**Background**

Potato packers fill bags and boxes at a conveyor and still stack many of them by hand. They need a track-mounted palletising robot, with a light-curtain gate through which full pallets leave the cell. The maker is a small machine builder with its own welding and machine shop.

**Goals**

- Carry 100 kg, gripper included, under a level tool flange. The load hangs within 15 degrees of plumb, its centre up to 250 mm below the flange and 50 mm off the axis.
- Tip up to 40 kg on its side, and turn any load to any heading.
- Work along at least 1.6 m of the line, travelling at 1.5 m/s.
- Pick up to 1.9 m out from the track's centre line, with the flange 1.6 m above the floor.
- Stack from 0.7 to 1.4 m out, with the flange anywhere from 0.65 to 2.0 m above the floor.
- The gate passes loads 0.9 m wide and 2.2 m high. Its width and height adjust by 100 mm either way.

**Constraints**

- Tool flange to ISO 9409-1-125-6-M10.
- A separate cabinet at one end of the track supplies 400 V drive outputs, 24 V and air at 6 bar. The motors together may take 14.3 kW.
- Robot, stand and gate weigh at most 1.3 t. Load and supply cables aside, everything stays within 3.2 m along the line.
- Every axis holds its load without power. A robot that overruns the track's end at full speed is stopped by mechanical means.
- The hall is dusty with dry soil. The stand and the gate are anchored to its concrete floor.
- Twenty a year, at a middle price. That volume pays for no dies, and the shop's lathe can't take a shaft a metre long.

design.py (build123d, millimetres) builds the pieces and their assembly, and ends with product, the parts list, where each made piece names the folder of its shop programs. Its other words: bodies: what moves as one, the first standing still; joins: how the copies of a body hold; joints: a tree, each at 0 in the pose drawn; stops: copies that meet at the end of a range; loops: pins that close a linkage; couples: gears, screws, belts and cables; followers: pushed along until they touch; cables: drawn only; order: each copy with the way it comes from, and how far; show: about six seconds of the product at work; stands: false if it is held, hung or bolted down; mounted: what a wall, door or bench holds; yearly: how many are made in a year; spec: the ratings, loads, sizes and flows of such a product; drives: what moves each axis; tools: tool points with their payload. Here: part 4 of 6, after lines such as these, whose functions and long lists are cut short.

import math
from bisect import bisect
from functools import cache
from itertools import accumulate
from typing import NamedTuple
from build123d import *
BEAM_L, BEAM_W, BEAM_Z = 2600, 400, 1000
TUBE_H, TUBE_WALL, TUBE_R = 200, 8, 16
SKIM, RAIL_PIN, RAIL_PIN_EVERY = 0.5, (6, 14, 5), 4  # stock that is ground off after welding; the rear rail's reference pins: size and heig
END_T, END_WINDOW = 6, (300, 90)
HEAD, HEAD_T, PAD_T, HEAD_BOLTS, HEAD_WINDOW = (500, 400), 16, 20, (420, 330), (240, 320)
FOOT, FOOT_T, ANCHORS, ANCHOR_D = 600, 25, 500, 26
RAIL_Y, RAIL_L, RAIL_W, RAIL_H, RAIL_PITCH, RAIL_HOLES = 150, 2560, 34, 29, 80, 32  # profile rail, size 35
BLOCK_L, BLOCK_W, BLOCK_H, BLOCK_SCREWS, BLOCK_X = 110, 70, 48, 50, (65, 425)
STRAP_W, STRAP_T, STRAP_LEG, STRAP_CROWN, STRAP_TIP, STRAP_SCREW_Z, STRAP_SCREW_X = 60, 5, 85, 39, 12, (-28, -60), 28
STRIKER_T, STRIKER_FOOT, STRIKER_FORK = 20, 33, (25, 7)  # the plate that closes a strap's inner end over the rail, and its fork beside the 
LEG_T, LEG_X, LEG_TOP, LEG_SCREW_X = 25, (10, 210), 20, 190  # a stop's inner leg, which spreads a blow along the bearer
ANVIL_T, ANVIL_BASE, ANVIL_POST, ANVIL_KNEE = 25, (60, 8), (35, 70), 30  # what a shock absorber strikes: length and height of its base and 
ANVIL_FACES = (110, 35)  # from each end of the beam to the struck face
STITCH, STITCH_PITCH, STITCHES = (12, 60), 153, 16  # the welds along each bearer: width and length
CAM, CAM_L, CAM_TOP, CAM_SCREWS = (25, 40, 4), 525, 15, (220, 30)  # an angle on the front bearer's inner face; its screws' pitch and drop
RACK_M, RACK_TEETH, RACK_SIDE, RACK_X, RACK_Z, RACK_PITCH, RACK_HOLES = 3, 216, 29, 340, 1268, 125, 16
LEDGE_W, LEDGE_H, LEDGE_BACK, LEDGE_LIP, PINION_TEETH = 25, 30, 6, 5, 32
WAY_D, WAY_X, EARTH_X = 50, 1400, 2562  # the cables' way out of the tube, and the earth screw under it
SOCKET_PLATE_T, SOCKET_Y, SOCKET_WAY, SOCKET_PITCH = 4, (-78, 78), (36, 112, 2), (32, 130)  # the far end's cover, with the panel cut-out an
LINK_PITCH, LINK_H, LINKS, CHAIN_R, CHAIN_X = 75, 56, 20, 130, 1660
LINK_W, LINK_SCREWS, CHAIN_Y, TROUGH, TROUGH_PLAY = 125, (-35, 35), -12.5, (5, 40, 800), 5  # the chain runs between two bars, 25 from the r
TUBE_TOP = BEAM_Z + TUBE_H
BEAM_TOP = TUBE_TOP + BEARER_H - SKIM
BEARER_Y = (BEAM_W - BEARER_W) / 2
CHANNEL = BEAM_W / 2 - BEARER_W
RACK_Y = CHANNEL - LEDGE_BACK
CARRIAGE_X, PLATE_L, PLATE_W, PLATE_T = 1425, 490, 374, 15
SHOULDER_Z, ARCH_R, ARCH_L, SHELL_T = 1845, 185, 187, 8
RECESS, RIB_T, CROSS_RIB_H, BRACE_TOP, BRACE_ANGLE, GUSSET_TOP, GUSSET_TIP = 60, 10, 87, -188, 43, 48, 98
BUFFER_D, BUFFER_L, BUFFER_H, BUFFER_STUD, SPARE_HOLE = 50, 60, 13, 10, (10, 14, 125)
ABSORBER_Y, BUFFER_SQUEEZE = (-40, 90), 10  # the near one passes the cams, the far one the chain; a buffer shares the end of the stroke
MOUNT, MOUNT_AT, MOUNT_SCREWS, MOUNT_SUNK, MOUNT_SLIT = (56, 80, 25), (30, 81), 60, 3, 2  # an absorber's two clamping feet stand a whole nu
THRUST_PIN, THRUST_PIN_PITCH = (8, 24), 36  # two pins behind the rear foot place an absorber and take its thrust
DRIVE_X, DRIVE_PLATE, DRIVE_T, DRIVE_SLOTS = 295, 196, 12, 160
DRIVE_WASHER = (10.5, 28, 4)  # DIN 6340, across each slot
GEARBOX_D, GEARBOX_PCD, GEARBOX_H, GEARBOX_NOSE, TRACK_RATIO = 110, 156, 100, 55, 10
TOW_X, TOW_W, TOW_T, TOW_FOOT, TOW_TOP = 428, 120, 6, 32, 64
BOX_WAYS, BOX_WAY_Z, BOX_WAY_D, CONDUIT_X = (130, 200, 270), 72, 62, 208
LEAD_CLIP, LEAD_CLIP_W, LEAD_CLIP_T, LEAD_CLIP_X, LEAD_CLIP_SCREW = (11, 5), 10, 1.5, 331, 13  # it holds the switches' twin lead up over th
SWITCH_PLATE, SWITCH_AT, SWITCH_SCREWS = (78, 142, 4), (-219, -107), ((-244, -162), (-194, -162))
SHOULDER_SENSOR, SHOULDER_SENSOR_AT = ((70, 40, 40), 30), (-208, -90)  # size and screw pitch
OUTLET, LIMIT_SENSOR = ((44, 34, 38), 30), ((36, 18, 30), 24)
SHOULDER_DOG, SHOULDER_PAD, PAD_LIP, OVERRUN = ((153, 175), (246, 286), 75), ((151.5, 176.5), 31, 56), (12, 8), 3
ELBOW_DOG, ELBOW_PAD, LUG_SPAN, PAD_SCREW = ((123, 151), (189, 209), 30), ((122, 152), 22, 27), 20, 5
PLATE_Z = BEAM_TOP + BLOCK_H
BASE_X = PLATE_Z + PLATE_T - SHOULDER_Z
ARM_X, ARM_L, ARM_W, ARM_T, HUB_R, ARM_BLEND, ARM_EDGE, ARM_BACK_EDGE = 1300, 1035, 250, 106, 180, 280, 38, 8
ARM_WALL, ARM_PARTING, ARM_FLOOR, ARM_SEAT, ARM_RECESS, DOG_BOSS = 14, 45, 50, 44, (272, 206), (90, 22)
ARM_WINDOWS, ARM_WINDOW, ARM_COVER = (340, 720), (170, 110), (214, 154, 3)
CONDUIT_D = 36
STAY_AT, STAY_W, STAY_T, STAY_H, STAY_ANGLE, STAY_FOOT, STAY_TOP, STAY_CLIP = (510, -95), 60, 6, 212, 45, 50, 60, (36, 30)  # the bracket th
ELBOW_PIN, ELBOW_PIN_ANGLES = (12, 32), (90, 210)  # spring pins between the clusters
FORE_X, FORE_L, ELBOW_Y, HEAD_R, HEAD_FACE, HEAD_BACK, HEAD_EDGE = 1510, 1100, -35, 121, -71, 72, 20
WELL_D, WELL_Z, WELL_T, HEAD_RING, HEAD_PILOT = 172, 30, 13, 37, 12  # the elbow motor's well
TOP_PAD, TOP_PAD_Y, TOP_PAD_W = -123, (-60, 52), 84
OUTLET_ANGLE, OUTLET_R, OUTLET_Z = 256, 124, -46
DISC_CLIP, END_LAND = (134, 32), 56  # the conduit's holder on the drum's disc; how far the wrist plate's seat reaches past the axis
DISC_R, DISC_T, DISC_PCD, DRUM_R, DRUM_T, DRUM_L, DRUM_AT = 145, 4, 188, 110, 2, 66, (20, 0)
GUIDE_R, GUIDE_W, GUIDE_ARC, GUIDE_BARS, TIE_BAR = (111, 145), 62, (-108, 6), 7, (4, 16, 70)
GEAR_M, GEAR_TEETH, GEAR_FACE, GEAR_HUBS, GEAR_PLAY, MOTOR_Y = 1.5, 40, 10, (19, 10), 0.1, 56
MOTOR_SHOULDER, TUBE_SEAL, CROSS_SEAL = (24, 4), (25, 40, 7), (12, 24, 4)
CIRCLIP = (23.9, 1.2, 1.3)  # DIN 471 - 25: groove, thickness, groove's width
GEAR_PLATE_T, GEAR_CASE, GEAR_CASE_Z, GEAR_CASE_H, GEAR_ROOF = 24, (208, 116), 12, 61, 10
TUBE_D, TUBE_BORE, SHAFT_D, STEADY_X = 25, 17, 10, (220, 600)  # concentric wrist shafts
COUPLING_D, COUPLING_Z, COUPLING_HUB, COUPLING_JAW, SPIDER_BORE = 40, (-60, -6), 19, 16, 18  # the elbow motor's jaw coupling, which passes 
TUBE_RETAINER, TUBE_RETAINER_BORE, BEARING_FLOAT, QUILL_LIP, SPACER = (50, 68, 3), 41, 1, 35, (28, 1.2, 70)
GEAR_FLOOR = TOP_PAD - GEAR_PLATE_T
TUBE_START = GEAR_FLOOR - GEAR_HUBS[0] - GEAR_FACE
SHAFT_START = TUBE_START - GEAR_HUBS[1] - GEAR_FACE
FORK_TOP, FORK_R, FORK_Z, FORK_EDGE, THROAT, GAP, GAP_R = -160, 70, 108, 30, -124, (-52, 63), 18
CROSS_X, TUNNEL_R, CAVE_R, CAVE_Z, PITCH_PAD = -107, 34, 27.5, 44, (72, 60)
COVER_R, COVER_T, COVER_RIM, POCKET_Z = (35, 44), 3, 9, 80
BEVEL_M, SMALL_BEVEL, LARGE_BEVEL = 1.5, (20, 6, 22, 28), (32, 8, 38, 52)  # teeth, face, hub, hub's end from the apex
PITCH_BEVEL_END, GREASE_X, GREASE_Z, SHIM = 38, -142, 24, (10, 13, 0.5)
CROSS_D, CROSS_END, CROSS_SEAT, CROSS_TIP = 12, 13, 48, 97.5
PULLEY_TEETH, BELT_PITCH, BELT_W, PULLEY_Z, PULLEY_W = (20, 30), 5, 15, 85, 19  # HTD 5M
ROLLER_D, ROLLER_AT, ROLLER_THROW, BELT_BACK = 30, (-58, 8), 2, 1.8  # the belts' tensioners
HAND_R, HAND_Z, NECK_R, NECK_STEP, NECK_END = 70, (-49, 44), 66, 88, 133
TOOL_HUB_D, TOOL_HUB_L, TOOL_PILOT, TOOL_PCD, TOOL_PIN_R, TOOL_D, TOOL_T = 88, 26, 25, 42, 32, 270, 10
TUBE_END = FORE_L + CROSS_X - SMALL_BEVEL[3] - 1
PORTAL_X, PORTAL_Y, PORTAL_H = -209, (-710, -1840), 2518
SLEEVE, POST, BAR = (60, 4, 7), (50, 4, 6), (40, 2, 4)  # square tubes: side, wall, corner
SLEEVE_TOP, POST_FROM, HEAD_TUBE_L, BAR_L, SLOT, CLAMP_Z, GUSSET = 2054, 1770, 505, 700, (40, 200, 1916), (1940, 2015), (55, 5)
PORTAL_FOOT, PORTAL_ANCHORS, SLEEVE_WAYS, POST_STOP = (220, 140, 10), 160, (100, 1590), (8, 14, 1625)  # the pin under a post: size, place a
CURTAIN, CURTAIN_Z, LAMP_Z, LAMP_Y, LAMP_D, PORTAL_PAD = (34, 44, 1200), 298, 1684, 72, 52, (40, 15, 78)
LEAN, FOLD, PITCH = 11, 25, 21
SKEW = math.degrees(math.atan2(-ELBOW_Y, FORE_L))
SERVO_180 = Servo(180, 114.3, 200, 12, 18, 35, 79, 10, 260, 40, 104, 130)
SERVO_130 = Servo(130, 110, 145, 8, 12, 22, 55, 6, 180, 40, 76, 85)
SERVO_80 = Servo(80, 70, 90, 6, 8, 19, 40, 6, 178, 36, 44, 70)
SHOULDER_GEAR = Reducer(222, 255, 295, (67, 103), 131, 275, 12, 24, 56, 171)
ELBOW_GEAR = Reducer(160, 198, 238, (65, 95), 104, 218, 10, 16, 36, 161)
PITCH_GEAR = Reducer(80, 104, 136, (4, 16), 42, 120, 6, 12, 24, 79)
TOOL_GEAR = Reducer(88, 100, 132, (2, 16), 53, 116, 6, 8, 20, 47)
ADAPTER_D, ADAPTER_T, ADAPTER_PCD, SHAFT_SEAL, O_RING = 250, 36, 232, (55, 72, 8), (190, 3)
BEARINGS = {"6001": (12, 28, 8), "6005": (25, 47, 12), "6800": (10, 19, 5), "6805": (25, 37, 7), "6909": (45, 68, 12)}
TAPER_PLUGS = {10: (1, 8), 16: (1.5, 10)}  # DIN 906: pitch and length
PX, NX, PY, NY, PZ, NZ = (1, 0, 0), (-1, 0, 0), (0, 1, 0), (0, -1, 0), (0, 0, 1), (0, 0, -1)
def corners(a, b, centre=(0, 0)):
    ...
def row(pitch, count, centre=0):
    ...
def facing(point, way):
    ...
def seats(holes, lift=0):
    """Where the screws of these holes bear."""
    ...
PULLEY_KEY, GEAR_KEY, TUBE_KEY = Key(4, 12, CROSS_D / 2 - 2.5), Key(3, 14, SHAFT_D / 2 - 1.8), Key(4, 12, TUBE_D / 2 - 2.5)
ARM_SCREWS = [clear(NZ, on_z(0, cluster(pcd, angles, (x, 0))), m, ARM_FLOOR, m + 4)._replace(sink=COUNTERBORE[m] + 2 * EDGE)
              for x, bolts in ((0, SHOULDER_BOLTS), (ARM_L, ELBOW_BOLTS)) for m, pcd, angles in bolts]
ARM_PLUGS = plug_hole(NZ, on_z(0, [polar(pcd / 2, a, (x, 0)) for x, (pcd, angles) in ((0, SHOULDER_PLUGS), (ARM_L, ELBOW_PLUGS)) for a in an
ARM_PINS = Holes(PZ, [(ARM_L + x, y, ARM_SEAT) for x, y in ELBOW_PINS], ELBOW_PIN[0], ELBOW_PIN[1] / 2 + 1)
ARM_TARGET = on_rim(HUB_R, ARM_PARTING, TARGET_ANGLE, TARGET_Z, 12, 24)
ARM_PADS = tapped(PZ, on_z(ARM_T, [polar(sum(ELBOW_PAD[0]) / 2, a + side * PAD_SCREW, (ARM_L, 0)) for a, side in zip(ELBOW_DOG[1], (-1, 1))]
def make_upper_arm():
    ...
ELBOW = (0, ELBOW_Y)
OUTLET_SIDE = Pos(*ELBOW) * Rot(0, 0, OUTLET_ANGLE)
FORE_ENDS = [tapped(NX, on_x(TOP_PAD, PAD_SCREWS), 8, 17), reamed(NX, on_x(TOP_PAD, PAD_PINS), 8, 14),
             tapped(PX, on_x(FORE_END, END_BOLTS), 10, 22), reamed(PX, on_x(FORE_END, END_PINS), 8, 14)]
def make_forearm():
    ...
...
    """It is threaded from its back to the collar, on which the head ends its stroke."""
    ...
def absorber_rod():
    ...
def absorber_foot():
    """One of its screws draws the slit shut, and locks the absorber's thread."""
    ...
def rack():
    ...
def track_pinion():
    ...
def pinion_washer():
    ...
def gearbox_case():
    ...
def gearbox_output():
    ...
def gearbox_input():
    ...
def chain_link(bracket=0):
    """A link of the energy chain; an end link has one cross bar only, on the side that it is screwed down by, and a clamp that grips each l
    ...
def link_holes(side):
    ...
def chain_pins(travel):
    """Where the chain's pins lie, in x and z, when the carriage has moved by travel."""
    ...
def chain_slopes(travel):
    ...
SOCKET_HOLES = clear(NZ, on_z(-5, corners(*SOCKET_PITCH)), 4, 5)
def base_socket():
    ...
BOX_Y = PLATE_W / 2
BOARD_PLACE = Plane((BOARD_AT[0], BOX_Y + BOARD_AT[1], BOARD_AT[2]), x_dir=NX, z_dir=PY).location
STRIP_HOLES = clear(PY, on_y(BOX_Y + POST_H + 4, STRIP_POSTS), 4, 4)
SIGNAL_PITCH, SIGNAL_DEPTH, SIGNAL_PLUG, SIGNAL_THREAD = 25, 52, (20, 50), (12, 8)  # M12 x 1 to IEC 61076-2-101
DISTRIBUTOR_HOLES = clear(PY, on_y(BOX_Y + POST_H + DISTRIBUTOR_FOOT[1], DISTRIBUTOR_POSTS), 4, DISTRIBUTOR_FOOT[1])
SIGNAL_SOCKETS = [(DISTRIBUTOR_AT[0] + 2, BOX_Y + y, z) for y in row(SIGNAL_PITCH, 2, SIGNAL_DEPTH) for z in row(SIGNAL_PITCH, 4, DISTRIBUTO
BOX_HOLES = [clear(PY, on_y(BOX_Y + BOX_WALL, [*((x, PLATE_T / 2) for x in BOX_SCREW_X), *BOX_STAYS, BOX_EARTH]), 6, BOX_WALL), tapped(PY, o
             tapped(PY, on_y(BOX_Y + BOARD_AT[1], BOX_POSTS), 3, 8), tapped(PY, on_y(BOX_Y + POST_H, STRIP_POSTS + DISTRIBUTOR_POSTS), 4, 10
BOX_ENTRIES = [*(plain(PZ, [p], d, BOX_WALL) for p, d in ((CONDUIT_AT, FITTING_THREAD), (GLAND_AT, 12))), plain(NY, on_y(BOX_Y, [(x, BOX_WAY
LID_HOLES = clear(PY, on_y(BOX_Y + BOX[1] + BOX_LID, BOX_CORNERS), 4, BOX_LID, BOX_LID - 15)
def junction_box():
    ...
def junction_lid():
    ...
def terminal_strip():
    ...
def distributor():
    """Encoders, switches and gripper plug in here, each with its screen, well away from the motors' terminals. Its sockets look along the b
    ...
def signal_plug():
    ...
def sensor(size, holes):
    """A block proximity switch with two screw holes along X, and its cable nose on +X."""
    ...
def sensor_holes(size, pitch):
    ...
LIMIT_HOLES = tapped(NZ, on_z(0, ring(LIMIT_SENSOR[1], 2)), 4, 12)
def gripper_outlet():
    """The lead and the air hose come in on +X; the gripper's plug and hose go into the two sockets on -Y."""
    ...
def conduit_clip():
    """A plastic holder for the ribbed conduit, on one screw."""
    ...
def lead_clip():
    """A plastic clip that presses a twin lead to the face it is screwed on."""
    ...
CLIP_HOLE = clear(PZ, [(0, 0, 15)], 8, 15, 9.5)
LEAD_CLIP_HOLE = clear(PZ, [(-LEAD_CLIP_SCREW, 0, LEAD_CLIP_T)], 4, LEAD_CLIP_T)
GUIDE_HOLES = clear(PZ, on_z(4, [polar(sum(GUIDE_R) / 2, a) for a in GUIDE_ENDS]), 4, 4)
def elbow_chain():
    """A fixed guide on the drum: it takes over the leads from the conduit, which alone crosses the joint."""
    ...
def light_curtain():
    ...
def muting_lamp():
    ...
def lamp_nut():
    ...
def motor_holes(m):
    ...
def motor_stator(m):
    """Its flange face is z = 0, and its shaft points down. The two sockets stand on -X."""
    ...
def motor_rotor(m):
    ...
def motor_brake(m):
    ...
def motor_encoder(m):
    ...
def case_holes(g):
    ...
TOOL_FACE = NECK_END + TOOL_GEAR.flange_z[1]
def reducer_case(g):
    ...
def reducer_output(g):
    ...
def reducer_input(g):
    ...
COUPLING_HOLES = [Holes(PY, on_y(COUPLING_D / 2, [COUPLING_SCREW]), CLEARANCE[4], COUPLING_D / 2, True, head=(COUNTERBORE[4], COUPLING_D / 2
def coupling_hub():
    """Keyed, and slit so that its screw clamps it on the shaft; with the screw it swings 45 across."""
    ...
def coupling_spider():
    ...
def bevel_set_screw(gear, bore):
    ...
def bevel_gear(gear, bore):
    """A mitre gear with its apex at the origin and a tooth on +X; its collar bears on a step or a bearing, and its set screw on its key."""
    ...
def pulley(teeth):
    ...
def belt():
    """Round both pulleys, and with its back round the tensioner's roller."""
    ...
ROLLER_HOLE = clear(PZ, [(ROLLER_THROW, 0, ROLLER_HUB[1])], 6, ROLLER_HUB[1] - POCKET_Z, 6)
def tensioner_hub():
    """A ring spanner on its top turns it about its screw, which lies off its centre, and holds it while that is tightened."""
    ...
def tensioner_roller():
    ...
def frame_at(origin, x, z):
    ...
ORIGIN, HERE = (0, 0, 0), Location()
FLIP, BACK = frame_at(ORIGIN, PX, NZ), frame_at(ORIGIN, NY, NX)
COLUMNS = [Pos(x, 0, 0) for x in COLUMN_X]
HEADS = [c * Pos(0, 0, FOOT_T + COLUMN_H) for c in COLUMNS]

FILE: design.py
BEAM = Pos(0, 0, BEAM_Z)
BEARERS = [Pos(BEAM_L / 2, 0, BEAM_TOP) * Rot(0, 0, a) * Pos(0, BEARER_Y) for a in (180, 0)]
RAILS = [Pos(BEAM_L / 2, y, BEAM_TOP) for y in (-RAIL_Y, RAIL_Y)]
ENDS = [frame_at((END_T, 0, BEAM_Z), NY, NX), frame_at((BEAM_L - END_T, 0, BEAM_Z), PY, PX)]
END_COVERS = [e * Pos(0, TUBE_H / 2, END_T) for e in ENDS]
STRAPS = [Pos(0, -BEARER_Y, BEAM_TOP), Pos(BEAM_L, BEARER_Y, BEAM_TOP) * Rot(0, 0, 180)]
STRIKERS = [s * frame_at((STRAP_W - STRIKER_T, 0, 0), PY, PX) for s in STRAPS]
STOP_LEGS = [s * frame_at((0, STRAP_R + LEG_T, 0), PX, NY) for s in STRAPS]
ANVILS = [STRAPS[0] * frame_at((ANVIL_FACES[0], STRAP_R + LEG_T, LEG_TOP + ANVIL_T / 2), NX, NZ),
          STRAPS[1] * frame_at((ANVIL_FACES[1] - ANVIL_POST[0], STRAP_R + LEG_T + ANVIL_T / 2, STRAP_CROWN), PX, NY)]
STITCH_PLACES = [b * Pos(x, 0) for b in BEARERS for x in row(STITCH_PITCH, STITCHES)]
TROUGH_BARS = [Pos(CHAIN_X - LINK_PITCH, y, TUBE_TOP) for y in row(LINK_W + 2 * TROUGH_PLAY + TROUGH[0], 2, CHAIN_Y)]
CAMS = [Pos(x, -CHANNEL, BEAM_TOP + CAM_TOP) * Rot(0, 180, 0) for x in CAM_X]
RACK, SOCKETS = Pos(RACK_X, RACK_Y, RACK_Z), [frame_at((BEAM_L + SOCKET_PLATE_T, y, BEAM_Z + TUBE_H / 2), PZ, NX) for y in SOCKET_Y]
PINS = chain_pins(0)
CHAIN = [Pos(x, CHAIN_Y, z) * Rot(0, -slope, 0) for (x, z), slope in zip(PINS, chain_slopes(0))]
FIXED_LINK, MOVING_LINK = Pos(CHAIN_X - LINK_PITCH, CHAIN_Y, PINS[0][1]), Pos(CHAIN_END, CHAIN_Y, PINS[-1][1]) * Rot(0, 180, 0)

CARRIAGE = Pos(CARRIAGE_X, 0, PLATE_Z)
DRIVE_BASE, TOW = CARRIAGE * Pos(*DRIVE, PLATE_T), CARRIAGE * Pos(TOW_X, CHAIN_Y, PLATE_T)
GEARBOX = DRIVE_BASE * Pos(0, 0, DRIVE_T)
DRIVE_CLAMPS = [GEARBOX * Pos(*p) for p in corners(DRIVE_SLOTS, DRIVE_SLOTS)]
LEAD_HOLD = CARRIAGE * Pos(LEAD_CLIP_X, -RAIL_Y) * FLIP
ABSORBERS = [CARRIAGE * frame_at((ABSORBER_X[0], ABSORBER_Y[0], -MOUNT[0] / 2), NZ, NX),  # under the plate
             CARRIAGE * frame_at((ABSORBER_X[1], ABSORBER_Y[1], PLATE_T + MOUNT[0] / 2), PZ, PX)]  # on it, since the rack runs below
MOUNTS = [a * Pos(0, 0, along) for a in ABSORBERS for along in MOUNT_AT]
THRUST_PINS = [a * facing((-MOUNT[0] / 2 - PLATE_T, y, THRUST_PIN_AT), PX) for a in ABSORBERS for y in row(THRUST_PIN_PITCH, 2)]
MESH = Rot(0, 0, (90 + math.degrees((CARRIAGE_X + DRIVE_X - RACK_X) / (RACK_M * PINION_TEETH / 2))) % (360 / PINION_TEETH))
TRACK_PINION, TRACK_MOTOR = GEARBOX * MESH * Pos(0, 0, -PINION_DROP), GEARBOX * Pos(0, 0, GEARBOX_H)
LIMITS, PEDESTAL = [CARRIAGE * frame_at((*p, 0), PX, NZ) for p in LIMIT_SPOTS], CARRIAGE * Pos(0, 0, PLATE_T)
BOX_GLANDS = {name: CARRIAGE * frame_at((x, BOX_Y, BOX_WAY_Z), PX, NY) for name, x in zip(GLANDS, BOX_WAYS)}

SHOULDER = frame_at((CARRIAGE_X, 0, SHOULDER_Z), PZ, PX)
RIB_SIDES = [SHOULDER * Pos(0, 0, RECESS / 2) * Rot(a, 0, 0) for a in (0, 180)]
APRON, FAR_BLOCK = SHOULDER * Pos(BASE_X, 0), SHOULDER * Pos(BASE_X + SKIM, -INNER_R, PLATE_L) * FLIP
SHOULDER_REDUCER = SHOULDER * Pos(0, 0, SHOULDER_SEAT - SHOULDER_GEAR.flange_z[1])
ADAPTER = SHOULDER_REDUCER * Pos(0, 0, SHOULDER_GEAR.length)
SHOULDER_ROTOR = ADAPTER * Pos(0, 0, ADAPTER_T)
SHOULDER_MOTOR = SHOULDER_ROTOR * Rot(0, 0, 90)  # sockets to the rear, so that the track motor can be lifted out
SHOULDER_SWITCH = SHOULDER * frame_at((*SHOULDER_SENSOR_AT, -SWITCH_PLATE[2]), NY, NZ)

UPPER = SHOULDER * Pos(0, 0, ARM_X - CARRIAGE_X) * Rot(0, 0, LEAN)
ARM_COVERS = [UPPER * Pos(x, 0, ARM_T) for x in ARM_WINDOWS]
SHOULDER_PADS = [SHOULDER * Rot(0, 0, a) * lie for a, lie in zip(STOP_ANGLES, (Pos(0, 0, RECESS) * FLIP, Pos(0, 0, RECESS - SHOULDER_PAD[2])))]
ELBOW_PADS = [UPPER * Pos(ARM_L, 0, ARM_T) * Rot(0, 0, a) * lie for a, lie in zip(ELBOW_DOG[1], (Pos(0, 0, ELBOW_PAD[2]) * FLIP, HERE))]
STAY = UPPER * frame_at((*STAY_AT, ARM_T), NY, PZ)

FORE = UPPER * Pos(ARM_L, 0, FORE_X - ARM_X) * Rot(0, 0, 180 - FOLD - SKEW) * Pos(0, -ELBOW_Y)
ELBOW_AXIS = FORE * Pos(*ELBOW)
ELBOW_REDUCER, ELBOW_MOTOR = ELBOW_AXIS * Pos(0, 0, HEAD_FACE - ELBOW_GEAR.flange_z[1]), ELBOW_AXIS * Pos(0, 0, WELL_Z)
ELBOW_OUTLET = FORE * OUTLET_SIDE * frame_at((OUTLET_R, 0, OUTLET_Z), PZ, PX)
COUPLING = [ELBOW_AXIS * Pos(0, 0, COUPLING_Z[0]), ELBOW_AXIS * Pos(0, 0, COUPLING_Z[1]) * FLIP]
DISC = ELBOW_AXIS * Pos(0, 0, HEAD_BACK)
DRUM = DISC * Pos(*DRUM_AT, DISC_T)
CLIPS = [STAY * Pos(STAY_HOLES[1].spots[0]) * Rot(0, 0, 90 - STAY_CLIP[1]), DRUM * Rot(0, 0, DISC_CLIP[1]) * Pos(DISC_CLIP[0], 0) * Rot(0, 0, -90)]
GEARS, CASE = FORE * Pos(TOP_PAD, 0) * BACK, FORE * Pos(GEAR_FLOOR, 0) * BACK
PITCH_MOTOR, TURN_MOTOR = (CASE * Pos(*c, GEAR_CASE_H) * Rot(0, 0, a) for c, a in zip(MOTORS, (0, 180)))  # sockets outward, so that plugs and leads pass under the conduit
SPINS = [CASE * Pos(*c) * Rot(0, 0, 2 * math.degrees(math.atan2(c[1], c[0])) + 180 / GEAR_TEETH) for c in MOTORS]
PINIONS = [SPINS[0] * Pos(0, 0, GEAR_HUBS[0]), SPINS[1] * Pos(0, 0, GEAR_FLOOR - SHAFT_START) * FLIP]
TUBE_WHEEL, SHAFT_WHEEL = (FORE * frame_at((x, 0, 0), PZ, PX) for x in (TUBE_START, SHAFT_START))
STEADIES = [FORE * frame_at((x, 0, 0), PZ, PX) for x in STEADY_X]

WRIST = FORE * Pos(FORE_L, 0)
FORK_PLATE = WRIST * Pos(FORK_TOP, 0) * BACK
APEX = WRIST * Pos(*CROSS)
DRIVERS = APEX * frame_at(ORIGIN, PZ, NX)
HAND = WRIST * Rot(0, 0, PITCH)
FAR_SHAFT = APEX * frame_at(ORIGIN, NX, PZ) * Rot(0, 0, 180 / LARGE_BEVEL[0])
NEAR_SHAFT = APEX * frame_at(ORIGIN, NX, NZ) * Rot(0, 0, 180 / SMALL_BEVEL[0])
HAND_SHAFT = HAND * FLIP * Rot(0, 0, 180 / SMALL_BEVEL[0])
PULLEY_SHAFTS = [FAR_SHAFT, NEAR_SHAFT, HAND_SHAFT, WRIST]
CROSS_BEARINGS = [s * Pos(0, 0, z) for s in PULLEY_SHAFTS[:3] for z in (CROSS_SEAT, OUTER_SEAT)] + [WRIST * Pos(0, 0, OUTER_SEAT)]
CROSS_SEALS = [s * Pos(0, 0, CROSS_SEAT - CROSS_SEAL[2] - 0.2) for s in PULLEY_SHAFTS[:3]]
RETAINERS = [s * Pos(0, 0, POCKET_Z) for s in (APEX, APEX * FLIP, WRIST * FLIP, WRIST * Rot(0, 0, 60))]
COVERS = [s * Pos(0, 0, FORK_Z) for s in (WRIST, WRIST * FLIP)]
PITCH_FACE = Pos(0, 0, PITCH_PAD[1]) * FLIP
TOOL_REDUCER, TOOL_BEVEL = HAND * frame_at((TOOL_FACE, 0, 0), NZ, NX), HAND * frame_at(ORIGIN, NZ, PX)
TOOL_HUB = TOOL_BEVEL * Pos(0, 0, TOOL_FACE)
TOOL = TOOL_HUB * Pos(0, 0, TOOL_HUB_L)
TUBE_BEARINGS = [CASE * Pos(0, 0, -BEARINGS["6005"][2]), FORK_PLATE]
QUILL_BEARING, TUBE_CLAMP = FORK_PLATE * Pos(0, 0, BEARINGS["6005"][2] + SPACER[2]), FORK_PLATE * FLIP
ROLLERS = [s * Pos(*ROLLER_AT) for s in (WRIST, WRIST * FLIP)]
SHAFT_BEARINGS = [FORE * facing((x, 0, 0), way) for x, way in ((TUBE_START, PX), (TUBE_END - SHIM[2], NX))]
SUPPORT = HAND * Pos(0, 0, HAND_Z[0])

GATES = [Pos(PORTAL_X, y, 0) * Rot(0, 0, a) for y, a in zip(PORTAL_Y, (0, 180))]
SLEEVES = [g * Pos(0, 0, PORTAL_FOOT[2]) for g in GATES]
POSTS = [g * Pos(0, (SLEEVE[0] - POST[0]) / 2 - SLEEVE[1], POST_FROM) for g in GATES]
PORTAL_HEADS = [p * frame_at((0, POST[0] / 2, POST_L + POST[0] / 2), PX, NY) for p in POSTS]
GUSSETS = [p * frame_at((-GUSSET[1] / 2, -POST[0] / 2, POST_L), NY, PX) for p in POSTS]
PORTAL_BAR = frame_at((PORTAL_X, (sum(PORTAL_Y) + BAR_L) / 2, PORTAL_H - POST[0] + POST[1] + BAR[0] / 2), PX, NY)
LAMP_BASE = GATES[0] * frame_at((SLEEVE[0] / 2, 0, LAMP_Z), PY, PX)


class Standard(NamedTuple):
    """A standard part: its catalogue name, its shape, the places of its copies, and their bodies."""
    bought: str
    shape: object
    places: list
    bodies: object
    travel: float


def at(frames, *groups, lift=0):
    frames = frames if isinstance(frames, list) else [frames]
    return [f * s for f in frames for h in groups for s in seats(h, lift)]


def standard(norm, shape):
    return lambda m, length, places, bodies: Standard(f"{norm} M{m}x{length}", lambda: shape(m, length), places, bodies, length + 25)


cap, button, sunk, grub, hex_bolt = map(standard, ("ISO4762", "ISO7380", "ISO10642", "ISO4026", "ISO4017"), (cap_screw, button_screw, sunk_screw, set_screw, bolt))


def pin(d, length, places, bodies):
    return Standard(f"ISO2338 {d}x{length}", lambda: dowel(d, length), places, bodies, length + 25)


def roll_pin(d, length, places, bodies):
    return Standard(f"spring pin ISO 8752 {d} x {length}", lambda: spring_pin(d, length), places, bodies, length + 25)


def seals(size, places, bodies):
    return Standard("radial shaft seal {} x {} x {}".format(*size), lambda: shaft_seal(size), places, bodies, 50)


def gland(name):
    holes = ", ".join(str(d) for d, *_ in GLANDS[name].values())
    return Standard(f"cable gland M{FITTING_THREAD} x 1.5 with a sealing insert for cables of {holes}", lambda: multiple_gland(name), [BOX_GLANDS[name]], "carriage", 30)


def buffers(d, length, places, bodies):
    return Standard(f"polyurethane buffer {d} x {length} with a steel face, on a stud M10", lambda: buffer(d, length), places, bodies, 18)


def taper_plugs(m, places, bodies):
    pitch, length = TAPER_PLUGS[m]
    return Standard(f"taper plug DIN 906 M{m} x {pitch}, with sealant on its thread", lambda: set_screw(m, length), places, bodies, length + 25)


def keys(key, places, bodies):
    return Standard(f"parallel key DIN 6885 A {key.w} x {key.w} x {key.length}", lambda: parallel_key(key), places, bodies, 10)


def bushes(hole, bore, long, places, bodies):
    return Standard(f"cable bush for a {hole} hole", lambda: cable_bush(hole, bore, long), places, bodies, long + 15)


def onto(frame, holes, radius, length):
    """Set screws that bear on a shaft of that radius."""
    return at(frame, holes, lift=radius + length - holes.depth)


def down(frame, holes, depth):
    return at(frame, holes, lift=-depth)


PULLEY_BODIES = ["pitch cross shaft", "turn cross shaft", "hand cross shaft", "pitch input"]
BOX_SCREWS, BOX_GAP = at(CARRIAGE, BOX_HOLES[0]), BOX_Y - ARCH_R
EARTHS = [BEAM * frame_at(EARTH_HOLE.spots[0], PX, NZ), CARRIAGE * frame_at(BOX_HOLES[0].spots[-1], PZ, PY)]
# The portal's tubes are too thin for a thread, so their clamp screws run in welded nuts that stand proud
CLAMPS = at(SLEEVES, SLEEVE_HOLES[0]) + at(PORTAL_HEADS, HEAD_TUBE_HOLE)
STANDARD = {
    "Column bolt": standard("flange bolt DIN 6921", flange_bolt)(16, 35, at(HEADS, HEAD_HOLES), "frame"),
    "Beam bush": bushes(WAY_D, WAY_D - 4, TUBE_WALL + 1, at(BEAM, TUBE_HOLES[1]), "frame"),
    "End cover screw": button(6, 12, at(END_COVERS[0], END_COVER_HOLES) + at(END_COVERS[1], SOCKET_PLATE_HOLES), "frame"),
    "Rail screw": cap(8, 30, at(RAILS, RAIL_HOLES_SUNK), "frame"),
    "Rail pin": pin(*RAIL_PIN[:2], down(BEARERS[1], BEARER_PINS, RAIL_PIN[1] - RAIL_PIN[2]), "frame"),

    "Cam screw": button(5, 12, at(CAMS, CAM_HOLES), "frame"),
    "Rack screw": cap(8, 30, at(RACK, RACK_HOLES_SUNK), "frame"),
    "Strap screw": cap(10, 16, at(STRAPS, STRAP_HOLES), "frame"),
    "Stop leg screw": cap(10, 40, at(STOP_LEGS, LEG_HOLES), "frame"),
    "Socket screw": cap(4, 12, at(SOCKETS, SOCKET_HOLES), "frame"),
    "Earth lug": Standard("earth ring lug M6 with toothed lock washer", earth_lug, EARTHS, ["frame", "carriage"], 15),
    "Earth screw": cap(6, 12, [EARTHS[0] * Pos(0, 0, LUG_T)], "frame"),
    "Chain anchor screw": cap(6, 12, at(FIXED_LINK, link_holes(-1)), "frame"),
    "Chain tow screw, thread lock": cap(6, 12, at(MOVING_LINK, link_holes(1)), "carriage"),
    "Block screw, thread lock": cap(8, 16, at(CARRIAGE, PLATE_BLOCKS), "carriage"),
    "Pedestal screw": cap(12, 30, at(PEDESTAL, BASE_HOLES[0]), "carriage"),
    "Pedestal dowel": pin(10, 24, down(CARRIAGE, PLATE_PINS, 12), "carriage"),
    "Tow bracket screw, thread lock": cap(8, 16, at(TOW, TOW_HOLES[0]), "carriage"),
    "Drive plate washer": Standard("hardened washer DIN 6340 {} x {} x {}".format(*DRIVE_WASHER), lambda: washer(*DRIVE_WASHER), DRIVE_CLAMPS, "carriage", 20),
    "Drive plate screw": cap(10, 30, [c * Pos(0, 0, DRIVE_WASHER[2]) for c in DRIVE_CLAMPS], "carriage"),
    "Gearbox screw": cap(8, 20, at(GEARBOX, GEARBOX_HOLES[0]), "carriage"),
    "Track motor screw": cap(8, 25, at(TRACK_MOTOR, motor_holes(SERVO_130)), "carriage"),
    "Pinion washer": Standard("shaft end washer {} x {}, countersunk for M10".format(*PINION_WASHER), pinion_washer, [TRACK_PINION], "track pinion", 20),
    "Pinion end screw, thread lock": sunk(10, 25, at(TRACK_PINION, WASHER_HOLE), "track pinion"),
    "Track buffer": buffers(BUFFER_D, BUFFER_L, at(APRON, APRON_HOLE) + at(FAR_BLOCK, BUFFER_HOLE), "carriage"),
    "Absorber pin": pin(*THRUST_PIN, THRUST_PINS, "carriage"),
    "Absorber screw, thread lock": cap(8, 65, at(MOUNTS, MOUNT_HOLES), "carriage"),
    "Shoulder pad screw, thread lock": cap(6, 65, at(SHOULDER * Pos(0, 0, RECESS), WEB_PADS, lift=SHOULDER_PAD[2]), "carriage"),
    "Limit switch screw": cap(4, 25, at(CARRIAGE, PLATE_LIMIT), "carriage"),
    "Lead clip": Standard("screw-on clip for flat cable {} x {}".format(*LEAD_CLIP), lead_clip, [LEAD_HOLD], "carriage", 20),
    "Lead clip screw, thread lock": button(4, 8, at(LEAD_HOLD, LEAD_CLIP_HOLE), "carriage"),
    "Box spacer": Standard(f"spacer washer 6.4 x 16 x {BOX_GAP:g}", lambda: washer(6.4, 16, BOX_GAP), at(SHOULDER, SHELL_STAYS), "carriage", 20),
    "Box screw, thread lock": cap(6, 12, BOX_SCREWS[:-1], "carriage"),
    "Carriage earth screw": cap(6, 16, [EARTHS[1] * Pos(0, 0, LUG_T)], "carriage"),
    **{name: gland(name) for name in GLANDS},
    "Cable gland": Standard("GLAND M12", cable_gland, at(CARRIAGE, BOX_ENTRIES[1]), "carriage", 20),
    "Conduit fitting": Standard(f"straight fitting M{FITTING_THREAD} x 1.5 for conduit {CONDUIT_D}", conduit_fitting, at(CARRIAGE, BOX_ENTRIES[0]), "carriage", 20),
    "Board screw": cap(3, 8, at(CARRIAGE * BOARD_PLACE, BOARD_HOLES), "carriage"),
    "Strip screw": cap(4, 12, at(CARRIAGE, STRIP_HOLES), "carriage"),
    "Distributor screw": cap(4, 12, at(CARRIAGE, DISTRIBUTOR_HOLES), "carriage"),
    "Signal plug": Standard("screened M12 plug, straight, {} x {}".format(*SIGNAL_PLUG), signal_plug, [CARRIAGE * facing(p, PX) for p in SIGNAL_SOCKETS], "carriage", 15),
    "Lid screw": cap(4, 25, at(CARRIAGE, LID_HOLES), "carriage"),
    "Shoulder case screw": cap(12, 45, at(SHOULDER_REDUCER, case_holes(SHOULDER_GEAR)), "carriage"),
    "Adapter screw": cap(8, 45, at(ADAPTER, ADAPTER_HOLES[0]), "carriage"),
    "Shaft seal": seals(SHAFT_SEAL, [ADAPTER * Pos(0, 0, ADAPTER_T - 7 - SHAFT_SEAL[2])], "carriage"),
    "Shoulder motor screw": cap(12, 35, at(SHOULDER_MOTOR, motor_holes(SERVO_180)), "carriage"),
    "Switch plate screw, thread lock": cap(6, 12, at(SHOULDER, SWITCH_HOLES[0]), "carriage"),
    "Shoulder switch screw": cap(4, 40, at(SHOULDER_SWITCH, sensor_holes(*SHOULDER_SENSOR)), "carriage"),
    "Shoulder target": cap(12, 20, at(UPPER, ARM_TARGET), "upper arm"),
    "Shoulder hub screw": cap(10, 50, at(UPPER, ARM_SCREWS[0]), "upper arm"),
    "Shoulder hub bolt": cap(16, 50, at(UPPER, ARM_SCREWS[1]), "upper arm"),
    "Elbow hub screw": cap(8, 45, at(UPPER, ARM_SCREWS[2]), "upper arm"),
    "Elbow hub bolt": cap(12, 45, at(UPPER, ARM_SCREWS[3]), "upper arm"),
    "Elbow hub pin": roll_pin(*ELBOW_PIN, down(UPPER, ARM_PINS, ELBOW_PIN[1] / 2), "upper arm"),
    "Grease plug": taper_plugs(16, at(UPPER, ARM_PLUGS), "upper arm"),
    "Arm cover screw": button(5, 12, at(ARM_COVERS, ARM_COVER_CLEAR), "upper arm"),
    "Elbow pad screw, thread lock": button(6, 40, at(UPPER, ARM_PADS, lift=ELBOW_PAD[2]), "upper arm"),
    "Bracket screw, thread lock": cap(8, 20, at(STAY, STAY_HOLES[0]), "upper arm"),
    "Clip screw, thread lock": cap(8, 16, at(CLIPS[0], CLIP_HOLE), "upper arm"),
    "Drum clip screw, thread lock": cap(8, 10, at(CLIPS[1], CLIP_HOLE), "forearm"),  # it holds a plastic clip, and is tightened to 5 N m
    "Elbow case screw": cap(10, 40, at(ELBOW_REDUCER, case_holes(ELBOW_GEAR)), "forearm"),
    "Elbow motor screw": cap(8, 25, at(ELBOW_MOTOR, motor_holes(SERVO_130)), "forearm"),
    "Coupling screw": cap(4, 20, at(COUPLING, COUPLING_HOLES[0]), "elbow rotor"),
    "Outlet screw": cap(4, 40, at(ELBOW_OUTLET, sensor_holes(*OUTLET)), "forearm"),
    "Drum screw, thread lock": cap(6, 12, at(DISC, DISC_HOLES[0]), "forearm"),
    "Elbow chain screw, thread lock": button(4, 8, at(DRUM, GUIDE_HOLES), "forearm"),
    "Gear plate screw": cap(8, 30, at(GEARS, GEAR_PLATE_HOLES[0]), "forearm"),
    "Gear plate dowel": pin(8, 24, down(FORE, FORE_ENDS[1], 12), "forearm"),
    "Gear case screw": cap(8, 65, at(CASE, GEAR_CASE_HOLES[0]), "forearm"),
    "Gear case dowel": pin(6, 20, down(GEARS, GEAR_PLATE_HOLES[2], 10), "forearm"),
    "Wrist motor screw": cap(6, 16, at([PITCH_MOTOR, TURN_MOTOR], motor_holes(SERVO_80)), "forearm"),
    "Gear grease plug": taper_plugs(10, at(CASE, *GEAR_CASE_GREASE) + at(WRIST, FORK_GREASE), "forearm"),
    "Pinion set screw, thread lock": grub(5, 6, [s for f, g in zip(PINIONS, (PINION, TURN_PINION)) for s in onto(f, gear_set_screw(g), SERVO_80.shaft / 2, 6)], ["pitch rotor", "turn rotor"]),
    "Gear set screw, thread lock": grub(5, 6, onto(TUBE_WHEEL, gear_set_screw(TUBE_GEAR), TUBE_D / 2, 6) + onto(SHAFT_WHEEL, gear_set_screw(SHAFT_GEAR), SHAFT_D / 2, 6)
                                        + onto(DRIVERS, bevel_set_screw(LARGE_BEVEL, TUBE_D), TUBE_KEY.floor + TUBE_KEY.w, 6), ["drive tube", "drive shaft", "drive tube"]),
    "Bevel set screw, thread lock": grub(4, 5, onto([DRIVERS, NEAR_SHAFT, HAND_SHAFT, TOOL_BEVEL], bevel_set_screw(SMALL_BEVEL, SHAFT_D), GEAR_KEY.floor + GEAR_KEY.w, 5)
                                         + onto(FAR_SHAFT, bevel_set_screw(LARGE_BEVEL, SHAFT_D), GEAR_KEY.floor + GEAR_KEY.w, 5),
                                         ["drive shaft", "turn cross shaft", "hand cross shaft", "tool input", "pitch cross shaft"]),
    "Gear key": keys(GEAR_KEY, [s * key_place(GEAR_KEY, z) for s, (_, z) in zip(PULLEY_SHAFTS, (PITCH_STEP, TURN_STEP, TURN_STEP))] + [FORE * Pos(x, 0, GEAR_KEY.floor) for x in SHAFT_KEYS],
                     [*PULLEY_BODIES[:3], "drive shaft", "drive shaft"]),
    "Tube key": keys(TUBE_KEY, [FORE * Pos(x, 0, TUBE_KEY.floor) for x in TUBE_KEYS], "drive tube"),
    "Tube circlip": Standard(f"circlip DIN 471 - {TUBE_D} x {CIRCLIP[1]}", circlip, [FORE * facing((x, 0, 0), (s, 0, 0)) for x, s in TUBE_CLIPS], "drive tube", 60),
    "Bevel shim": Standard("shim pack {} x {}, {} nominal, in steps of 0.1".format(*SHIM), lambda: washer(SHIM[0] + 0.1, *SHIM[1:]), [FORE * facing((TUBE_END, 0, 0), NX)], "drive shaft", 40),
    "Tube seal": seals(TUBE_SEAL, [GEARS * Pos(0, 0, SEAL_LIP[1] + TUBE_SEAL[2]) * FLIP], "forearm"),
    "Cross seal": seals(CROSS_SEAL, CROSS_SEALS, "forearm"),
    "Steady pin": pin(3, 14, down(FORE, SHAFT_PINS, SHAFT_D + 2), "drive shaft"),
    "Quill screw, thread lock": cap(4, 20, at(TUBE_CLAMP, TUBE_RETAINER_HOLES), "forearm"),
    "Tensioner screw, thread lock": button(6, 30, at(ROLLERS, ROLLER_HOLE), "forearm"),
    "Wrist plate screw, thread lock": cap(10, 25, at(FORK_PLATE, WRIST_PLATE_BELOW[0]), "forearm"),
    "Wrist plate dowel": pin(8, 24, down(FORE, FORE_ENDS[3], 12), "forearm"),
    "Fork screw": cap(8, 30, at(FORK_PLATE, WRIST_PLATE_ABOVE), "forearm"),
    "Fork dowel": pin(8, 24, down(WRIST, FORK_TOP_HOLES[1], 12), "forearm"),
    "Pitch output screw": cap(8, 25, at(WRIST, FORK_PITCH[0]), "forearm"),
    "Pitch output dowel": pin(6, 28, at(WRIST, *FORK_PITCH[1:], lift=-30), "forearm"),
    "Trunnion screw": cap(5, 16, at(WRIST * FLIP, TRUNNION_HOLES[0]), "forearm"),
    "Retainer screw": button(4, 8, at(RETAINERS, RETAINER_HOLES), "forearm"),
    "Pulley key": keys(PULLEY_KEY, [s * key_place(PULLEY_KEY, KEY_Z) for s in PULLEY_SHAFTS] + [WRIST * key_place(PULLEY_KEY, PITCH_KEY_Z)], [*PULLEY_BODIES, "pitch input"]),
    "Pulley washer": Standard("shaft end washer 4.3 x 16 x 1.5", lambda: washer(4.3, 16, 1.5), [s * Pos(0, 0, CROSS_TIP + 0.5) for s in PULLEY_SHAFTS], PULLEY_BODIES, 25),
    "Pulley screw, thread lock": button(4, 8, [s * Pos(0, 0, CROSS_TIP + 2) for s in PULLEY_SHAFTS], PULLEY_BODIES),
    "Wrist cover screw": cap(3, 8, at(COVERS, COVER_HOLES), "forearm"),
    "Pitch case screw": cap(6, 16, at(HAND * PITCH_FACE, case_holes(PITCH_GEAR)), "hand"),
    "Tool case screw": cap(6, 20, at(TOOL_REDUCER, case_holes(TOOL_GEAR)), "hand"),
    "Hand grease plug": taper_plugs(10, down(HAND, HAND_PLUG, 0.2), "hand"),
    "Tool disc screw": sunk(8, 45, at(TOOL, TOOL_HOLES[0]), "tool"),
    "Tool dowel": pin(6, 40, down(TOOL, TOOL_HOLES[1], DISC_FLOOR + TOOL_HUB_L + 7), "tool"),
    "Gripper bolt": hex_bolt(10, 30, at(TOOL, TOOL_HOLES[2], lift=15), "tool"),
    "Clamp nut": Standard("ISO4032 M8", lambda: nut(8), CLAMPS, "frame", 20),
    "Clamp screw": grub(8, 16, [c * Pos(0, 0, 10) for c in CLAMPS[:4]], "frame"),
    "Lintel screw": cap(8, 30, [c * Pos(0, 0, 24) for c in CLAMPS[4:]], "frame"),
    "Post stop pin": roll_pin(POST_STOP[0], SLEEVE[0], down(SLEEVES, SLEEVE_HOLES[3], SLEEVE[0]), "frame"),
    "Cable bush": bushes(16, 11, SLEEVE[1] + 1, at(SLEEVES[0], SLEEVE_HOLES[2]), "frame"),
    "Curtain screw": button(6, 12, at(SLEEVES, SLEEVE_HOLES[1]), "frame"),
}


def fitted(name):
    part = STANDARD[name]
    return [place * part.shape() for place in part.places]


def copies(places, piece):
    return [place * piece for place in places]


if __name__ == "__main__":
    assembly = Compound(children=[
        *copies(COLUMNS, make_foot()),  # Foot
        *copies([c * Pos(0, 0, FOOT_T) for c in COLUMNS], make_column()),  # Column
        *copies(HEADS, make_column_head()),  # Column head
        *copies([h * Pos(0, 0, HEAD_T) for h in HEADS], make_beam_pad()),  # Beam pad
        BEAM * make_beam_tube(),  # Beam tube-1
        *copies(BEARERS, make_rail_bearer()),  # Rail bearer
        *copies(STITCH_PLACES, stitch_weld()),  # Stitch weld
        *copies(STITCH_PLACES, inner_stitch_weld()),  # Inner stitch weld
        *copies(TROUGH_BARS, make_trough_bar()),  # Trough bar
        RACK * make_rack_ledge(),  # Rack ledge-1
        *copies(ENDS, make_end_plate()),  # End plate
        END_COVERS[0] * make_end_cover(),  # End cover-1
        END_COVERS[1] * make_connector_plate(),  # Connector plate-1
        *copies(STRAPS, make_stop_strap()),  # Stop strap
        *copies(STRIKERS, make_striker_plate()),  # Striker plate
        *copies(STOP_LEGS, make_stop_leg()),  # Stop leg

        *copies(ANVILS, make_stop_anvil()),  # Stop anvil
        *copies(CAMS, make_end_cam()),  # End cam
        *copies(RAILS, rail()),  # Rail
        RACK * rack(),  # Rack-1
        SOCKETS[0] * base_socket(),  # Base connector-1
        SOCKETS[1] * base_socket(),  # Signal connector-1
        FIXED_LINK * chain_link(-1),  # Chain fixed end-1
        *copies(CHAIN, chain_link()),  # Chain link
        MOVING_LINK * chain_link(1),  # Chain moving end-1
        *copies([Pos(CARRIAGE_X + x, y, BEAM_TOP) for x in BLOCK_X for y in (-RAIL_Y, RAIL_Y)], guide_block()),  # Guide block
        CARRIAGE * make_carriage_plate(),  # Carriage plate-1
        *copies(MOUNTS, absorber_foot()),  # Absorber foot
        *copies(ABSORBERS, absorber_body()),  # Shock absorber body
        *copies(ABSORBERS, absorber_rod()),  # Shock absorber rod
        PEDESTAL * make_pedestal_base(),  # Pedestal base-1
        SHOULDER * make_pedestal_shell(),  # Pedestal shell-1
        SHOULDER * Pos(0, 0, RECESS) * make_pedestal_web(),  # Pedestal web-1
        SHOULDER * make_pedestal_ring(),  # Pedestal ring-1
        *copies(SHOULDER_PADS, make_shoulder_stop_pad()),  # Shoulder stop pad
        RIB_SIDES[0] * Pos(FLOOR_X, 0) * make_centre_rib(),  # Centre rib-1
        *copies([s * Pos(BASE_X + CROSS_RIB_H, RIB_T / 2) * Rot(0, 0, 90) for s in RIB_SIDES], make_cross_rib()),  # Cross rib
        *copies([s * Pos(BRACE_TOP, RIB_T / 2) * Rot(0, 0, 180 - BRACE_ANGLE) for s in RIB_SIDES], make_brace()),  # Brace
        APRON * make_pedestal_apron(),  # Pedestal apron-1
        FAR_BLOCK * make_buffer_block(),  # Buffer block-1
        SHOULDER * Pos(*SWITCH_PAD_AT) * make_switch_pad(),  # Switch pad-1
        TOW * make_tow_bracket(),  # Tow bracket-1
        DRIVE_BASE * make_drive_plate(),  # Drive plate-1
        GEARBOX * gearbox_case(),  # Track gearbox case-1
        GEARBOX * MESH * gearbox_output(),  # Track gearbox output-1
        GEARBOX * gearbox_input(),  # Track gearbox input-1
        TRACK_PINION * track_pinion(),  # Track pinion-1
        TRACK_MOTOR * motor_stator(SERVO_130),  # Track stator-1
        TRACK_MOTOR * motor_rotor(SERVO_130),  # Track rotor-1
        TRACK_MOTOR * motor_brake(SERVO_130),  # Track brake-1
        TRACK_MOTOR * motor_encoder(SERVO_130),  # Track encoder-1
        *copies(LIMITS, sensor(LIMIT_SENSOR[0], LIMIT_HOLES)),  # Track limit switch
        CARRIAGE * junction_box(),  # Junction box-1
        CARRIAGE * junction_lid(),  # Junction box lid-1
        CARRIAGE * terminal_strip(),  # Terminal strip-1
        CARRIAGE * distributor(),  # Signal distributor-1
        CARRIAGE * BOARD_PLACE * make_brake_board(),  # Brake board-1
        SHOULDER_REDUCER * reducer_case(SHOULDER_GEAR),  # Shoulder reducer case-1
        UPPER * Pos(0, 0, ARM_SEAT) * reducer_output(SHOULDER_GEAR),  # Shoulder reducer output-1
        SHOULDER_REDUCER * reducer_input(SHOULDER_GEAR),  # Shoulder reducer input-1
        ADAPTER * make_motor_adapter(),  # Motor adapter-1
        ADAPTER * Pos(0, 0, O_GROOVE[2] / 2) * o_ring(),  # Adapter O-ring-1
        SHOULDER_MOTOR * motor_stator(SERVO_180),  # Shoulder stator-1
        SHOULDER_ROTOR * motor_rotor(SERVO_180),  # Shoulder rotor-1
        SHOULDER_MOTOR * motor_brake(SERVO_180),  # Shoulder brake-1
        SHOULDER_MOTOR * motor_encoder(SERVO_180),  # Shoulder encoder-1
        SHOULDER * make_switch_plate(),  # Switch plate-1
        SHOULDER_SWITCH * sensor(SHOULDER_SENSOR[0], sensor_holes(*SHOULDER_SENSOR)),  # Shoulder home switch-1
        UPPER * make_upper_arm(),  # Upper arm-1
        *copies(ARM_COVERS, make_arm_cover()),  # Arm cover
        STAY * make_conduit_bracket(),  # Conduit bracket-1
        *copies(CLIPS, conduit_clip()),  # Conduit clip
        *copies(ELBOW_PADS, make_elbow_stop_pad()),  # Elbow stop pad
        ELBOW_REDUCER * reducer_case(ELBOW_GEAR),  # Elbow reducer case-1
        UPPER * Pos(ARM_L, 0, ARM_SEAT) * reducer_output(ELBOW_GEAR),  # Elbow reducer output-1
        ELBOW_REDUCER * reducer_input(ELBOW_GEAR),  # Elbow reducer input-1
        FORE * make_forearm(),  # Forearm-1
        *copies(COUPLING, coupling_hub()),  # Coupling hub
        COUPLING[0] * Pos(0, 0, COUPLING_HUB) * coupling_spider(),  # Coupling spider-1
        ELBOW_MOTOR * motor_stator(SERVO_130),  # Elbow stator-1
        ELBOW_MOTOR * motor_rotor(SERVO_130),  # Elbow rotor-1
        ELBOW_MOTOR * motor_brake(SERVO_130),  # Elbow brake-1
        ELBOW_MOTOR * motor_encoder(SERVO_130),  # Elbow encoder-1
        ELBOW_OUTLET * gripper_outlet(),  # Gripper outlet-1
        DISC * make_drum_disc(),  # Drum disc-1
        DRUM * make_cable_drum(),  # Cable drum-1
        DRUM * Pos(0, 0, DRUM_L) * make_drum_flange(),  # Drum flange-1
        DRUM * Rot(0, 0, GUIDE_ENDS[0]) * Pos(DISC_R - TIE_BAR[0] / 2 - 0.5, 0) * make_tie_bar(),  # Tie bar-1
        DRUM * elbow_chain(),  # Elbow cable chain-1
        GEARS * make_gear_plate(),  # Gear plate-1
        CASE * make_gear_case(),  # Gear case-1
        PITCH_MOTOR * motor_stator(SERVO_80),  # Pitch stator-1
        SPINS[0] * Pos(0, 0, GEAR_CASE_H) * motor_rotor(SERVO_80),  # Pitch rotor-1
        PITCH_MOTOR * motor_brake(SERVO_80),  # Pitch brake-1
        PITCH_MOTOR * motor_encoder(SERVO_80),  # Pitch encoder-1
        TURN_MOTOR * motor_stator(SERVO_80),  # Turn stator-1
        SPINS[1] * Pos(0, 0, GEAR_CASE_H) * motor_rotor(SERVO_80),  # Turn rotor-1
        TURN_MOTOR * motor_brake(SERVO_80),  # Turn brake-1
        TURN_MOTOR * motor_encoder(SERVO_80),  # Turn encoder-1
        PINIONS[0] * make_motor_pinion(),  # Motor pinion-1
        PINIONS[1] * make_turn_pinion(),  # Turn pinion-1
        TUBE_WHEEL * make_tube_gear(),  # Tube gear-1
        SHAFT_WHEEL * make_shaft_gear(),  # Shaft gear-1
        FORE * make_drive_tube(),  # Drive tube-1
        FORE * make_drive_shaft(),  # Drive shaft-1
        *copies(STEADIES, make_steady_bush()),  # Steady bush
        *copies(TUBE_BEARINGS, bearing("6005", True)),  # Tube bearing outer
        *copies(TUBE_BEARINGS, bearing("6005", False)),  # Tube bearing inner
        *copies(SHAFT_BEARINGS, bearing("6800", True)),  # Shaft bearing outer
        *copies(SHAFT_BEARINGS, bearing("6800", False)),  # Shaft bearing inner
        FORK_PLATE * make_wrist_plate(),  # Wrist plate-1
        FORK_PLATE * make_bearing_quill(),  # Bearing quill-1
        QUILL_BEARING * FLIP * make_bearing_spacer(),  # Bearing spacer-1
        TUBE_CLAMP * make_tube_retainer(),  # Tube retainer-1
        QUILL_BEARING * bearing("6805", True),  # Quill bearing outer-1
        QUILL_BEARING * bearing("6805", False),  # Quill bearing inner-1
        WRIST * make_wrist_fork(),  # Wrist fork-1
        DRIVERS * bevel_gear(LARGE_BEVEL, TUBE_D),  # Tube bevel gear-1
        FAR_SHAFT * bevel_gear(LARGE_BEVEL, SHAFT_D),  # Pitch bevel gear-1
        *copies([DRIVERS, NEAR_SHAFT, HAND_SHAFT, TOOL_BEVEL], bevel_gear(SMALL_BEVEL, SHAFT_D)),  # Turn bevel gear
        FAR_SHAFT * make_pitch_cross_shaft(),  # Pitch cross shaft-1
        *copies([NEAR_SHAFT, HAND_SHAFT], make_cross_shaft()),  # Cross shaft
        WRIST * make_pitch_shaft(),  # Pitch shaft-1
        *copies(CROSS_BEARINGS, bearing("6001", True)),  # Cross bearing outer
        *copies(CROSS_BEARINGS, bearing("6001", False)),  # Cross bearing inner
        *copies(RETAINERS, make_bearing_retainer()),  # Bearing retainer
        *copies(PULLEY_SHAFTS[:2], pulley(PULLEY_TEETH[0])),  # Small pulley
        *copies(PULLEY_SHAFTS[2:], pulley(PULLEY_TEETH[1])),  # Large pulley
        *copies([WRIST, WRIST * FLIP], belt()),  # Wrist belt
        *copies(ROLLERS, tensioner_hub()),  # Tensioner hub
        *copies(ROLLERS, tensioner_roller()),  # Tensioner roller
        *copies(COVERS, make_wrist_cover()),  # Wrist cover
        WRIST * FLIP * make_trunnion(),  # Trunnion-1
        SUPPORT * bearing("6909", True),  # Support bearing outer-1
        SUPPORT * bearing("6909", False),  # Support bearing inner-1
        HAND * make_wrist_housing(),  # Wrist housing-1
        HAND * PITCH_FACE * reducer_case(PITCH_GEAR),  # Pitch reducer case-1
        WRIST * PITCH_FACE * reducer_output(PITCH_GEAR),  # Pitch reducer output-1
        WRIST * PITCH_FACE * reducer_input(PITCH_GEAR),  # Pitch reducer input-1
        TOOL_REDUCER * reducer_case(TOOL_GEAR),  # Tool reducer case-1
        TOOL_REDUCER * reducer_output(TOOL_GEAR),  # Tool reducer output-1
        TOOL_REDUCER * reducer_input(TOOL_GEAR),  # Tool reducer input-1
        TOOL_HUB * make_tool_hub(),  # Tool hub-1
        TOOL * make_tool_disc(),  # Tool disc-1
        *copies(GATES, make_portal_foot()),  # Portal foot
        *copies(SLEEVES, make_portal_sleeve()),  # Portal sleeve
        *copies(POSTS, make_portal_post()),  # Portal post
        *copies(PORTAL_HEADS, make_portal_head()),  # Portal head
        *copies(GUSSETS, make_portal_gusset()),  # Portal gusset
        PORTAL_BAR * make_portal_bar(),  # Portal bar-1
        GATES[0] * Pos(0, SLEEVE[0] / 2, CLAMP_Z[0] - 5) * make_portal_pad(),  # Portal pad-1
        LAMP_BASE * make_lamp_plate(),  # Lamp plate-1
        LAMP_BASE * Pos(LAMP_Y, 0) * FLIP * muting_lamp(),  # Muting lamp-1
        LAMP_BASE * Pos(LAMP_Y, 0, LAMP_PLATE[2]) * lamp_nut(),  # Lamp nut-1
        *copies([g * Pos(0, SLEEVE[0] / 2 - SLEEVE[1], CURTAIN_Z) for g in GATES], light_curtain()),  # Light curtain
        *fitted("Column bolt"),  # Column bolt
        *fitted("Beam bush"),  # Beam bush
        *fitted("End cover screw"),  # End cover screw
        *fitted("Rail screw"),  # Rail screw
        *fitted("Rail pin"),  # Rail pin
        *fitted("Cam screw"),  # Cam screw
        *fitted("Rack screw"),  # Rack screw
        *fitted("Strap screw"),  # Strap screw
        *fitted("Stop leg screw"),  # Stop leg screw
        *fitted("Socket screw"),  # Socket screw
        *fitted("Earth lug"),  # Earth lug
        *fitted("Earth screw"),  # Earth screw
        *fitted("Chain anchor screw"),  # Chain anchor screw
        *fitted("Chain tow screw, thread lock"),  # Chain tow screw, thread lock
        *fitted("Block screw, thread lock"),  # Block screw, thread lock
        *fitted("Pedestal screw"),  # Pedestal screw
        *fitted("Pedestal dowel"),  # Pedestal dowel
        *fitted("Tow bracket screw, thread lock"),  # Tow bracket screw, thread lock
        *fitted("Drive plate washer"),  # Drive plate washer
        *fitted("Drive plate screw"),  # Drive plate screw
        *fitted("Gearbox screw"),  # Gearbox screw
        *fitted("Track motor screw"),  # Track motor screw
        *fitted("Pinion washer"),  # Pinion washer
        *fitted("Pinion end screw, thread lock"),  # Pinion end screw, thread lock
        *fitted("Track buffer"),  # Track buffer
        *fitted("Absorber pin"),  # Absorber pin
        *fitted("Absorber screw, thread lock"),  # Absorber screw, thread lock
        *fitted("Shoulder pad screw, thread lock"),  # Shoulder pad screw, thread lock
        *fitted("Limit switch screw"),  # Limit switch screw
        *fitted("Lead clip"),  # Lead clip
        *fitted("Lead clip screw, thread lock"),  # Lead clip screw, thread lock
        *fitted("Box spacer"),  # Box spacer
        *fitted("Box screw, thread lock"),  # Box screw, thread lock
        *fitted("Carriage earth screw"),  # Carriage earth screw
        *fitted("Signal gland"),  # Signal gland
        *fitted("Power gland"),  # Power gland
        *fitted("Motor gland"),  # Motor gland
        *fitted("Cable gland"),  # Cable gland
        *fitted("Conduit fitting"),  # Conduit fitting
        *fitted("Board screw"),  # Board screw
        *fitted("Strip screw"),  # Strip screw
        *fitted("Distributor screw"),  # Distributor screw
        *fitted("Signal plug"),  # Signal plug
        *fitted("Lid screw"),  # Lid screw
        *fitted("Shoulder case screw"),  # Shoulder case screw
        *fitted("Adapter screw"),  # Adapter screw
        *fitted("Shaft seal"),  # Shaft seal
        *fitted("Shoulder motor screw"),  # Shoulder motor screw
        *fitted("Switch plate screw, thread lock"),  # Switch plate screw, thread lock
        *fitted("Shoulder switch screw"),  # Shoulder switch screw
        *fitted("Shoulder target"),  # Shoulder target
        *fitted("Shoulder hub screw"),  # Shoulder hub screw
        *fitted("Shoulder hub bolt"),  # Shoulder hub bolt
        *fitted("Elbow hub screw"),  # Elbow hub screw
        *fitted("Elbow hub bolt"),  # Elbow hub bolt
        *fitted("Elbow hub pin"),  # Elbow hub pin
        *fitted("Grease plug"),  # Grease plug
        *fitted("Arm cover screw"),  # Arm cover screw
        *fitted("Elbow pad screw, thread lock"),  # Elbow pad screw, thread lock
        *fitted("Bracket screw, thread lock"),  # Bracket screw, thread lock
        *fitted("Clip screw, thread lock"),  # Clip screw, thread lock
        *fitted("Drum clip screw, thread lock"),  # Drum clip screw, thread lock
        *fitted("Elbow case screw"),  # Elbow case screw
        *fitted("Elbow motor screw"),  # Elbow motor screw
        *fitted("Coupling screw"),  # Coupling screw
        *fitted("Outlet screw"),  # Outlet screw
        *fitted("Drum screw, thread lock"),  # Drum screw, thread lock
        *fitted("Elbow chain screw, thread lock"),  # Elbow chain screw, thread lock
        *fitted("Gear plate screw"),  # Gear plate screw
        *fitted("Gear plate dowel"),  # Gear plate dowel
        *fitted("Gear case screw"),  # Gear case screw
        *fitted("Gear case dowel"),  # Gear case dowel
        *fitted("Wrist motor screw"),  # Wrist motor screw
        *fitted("Gear grease plug"),  # Gear grease plug
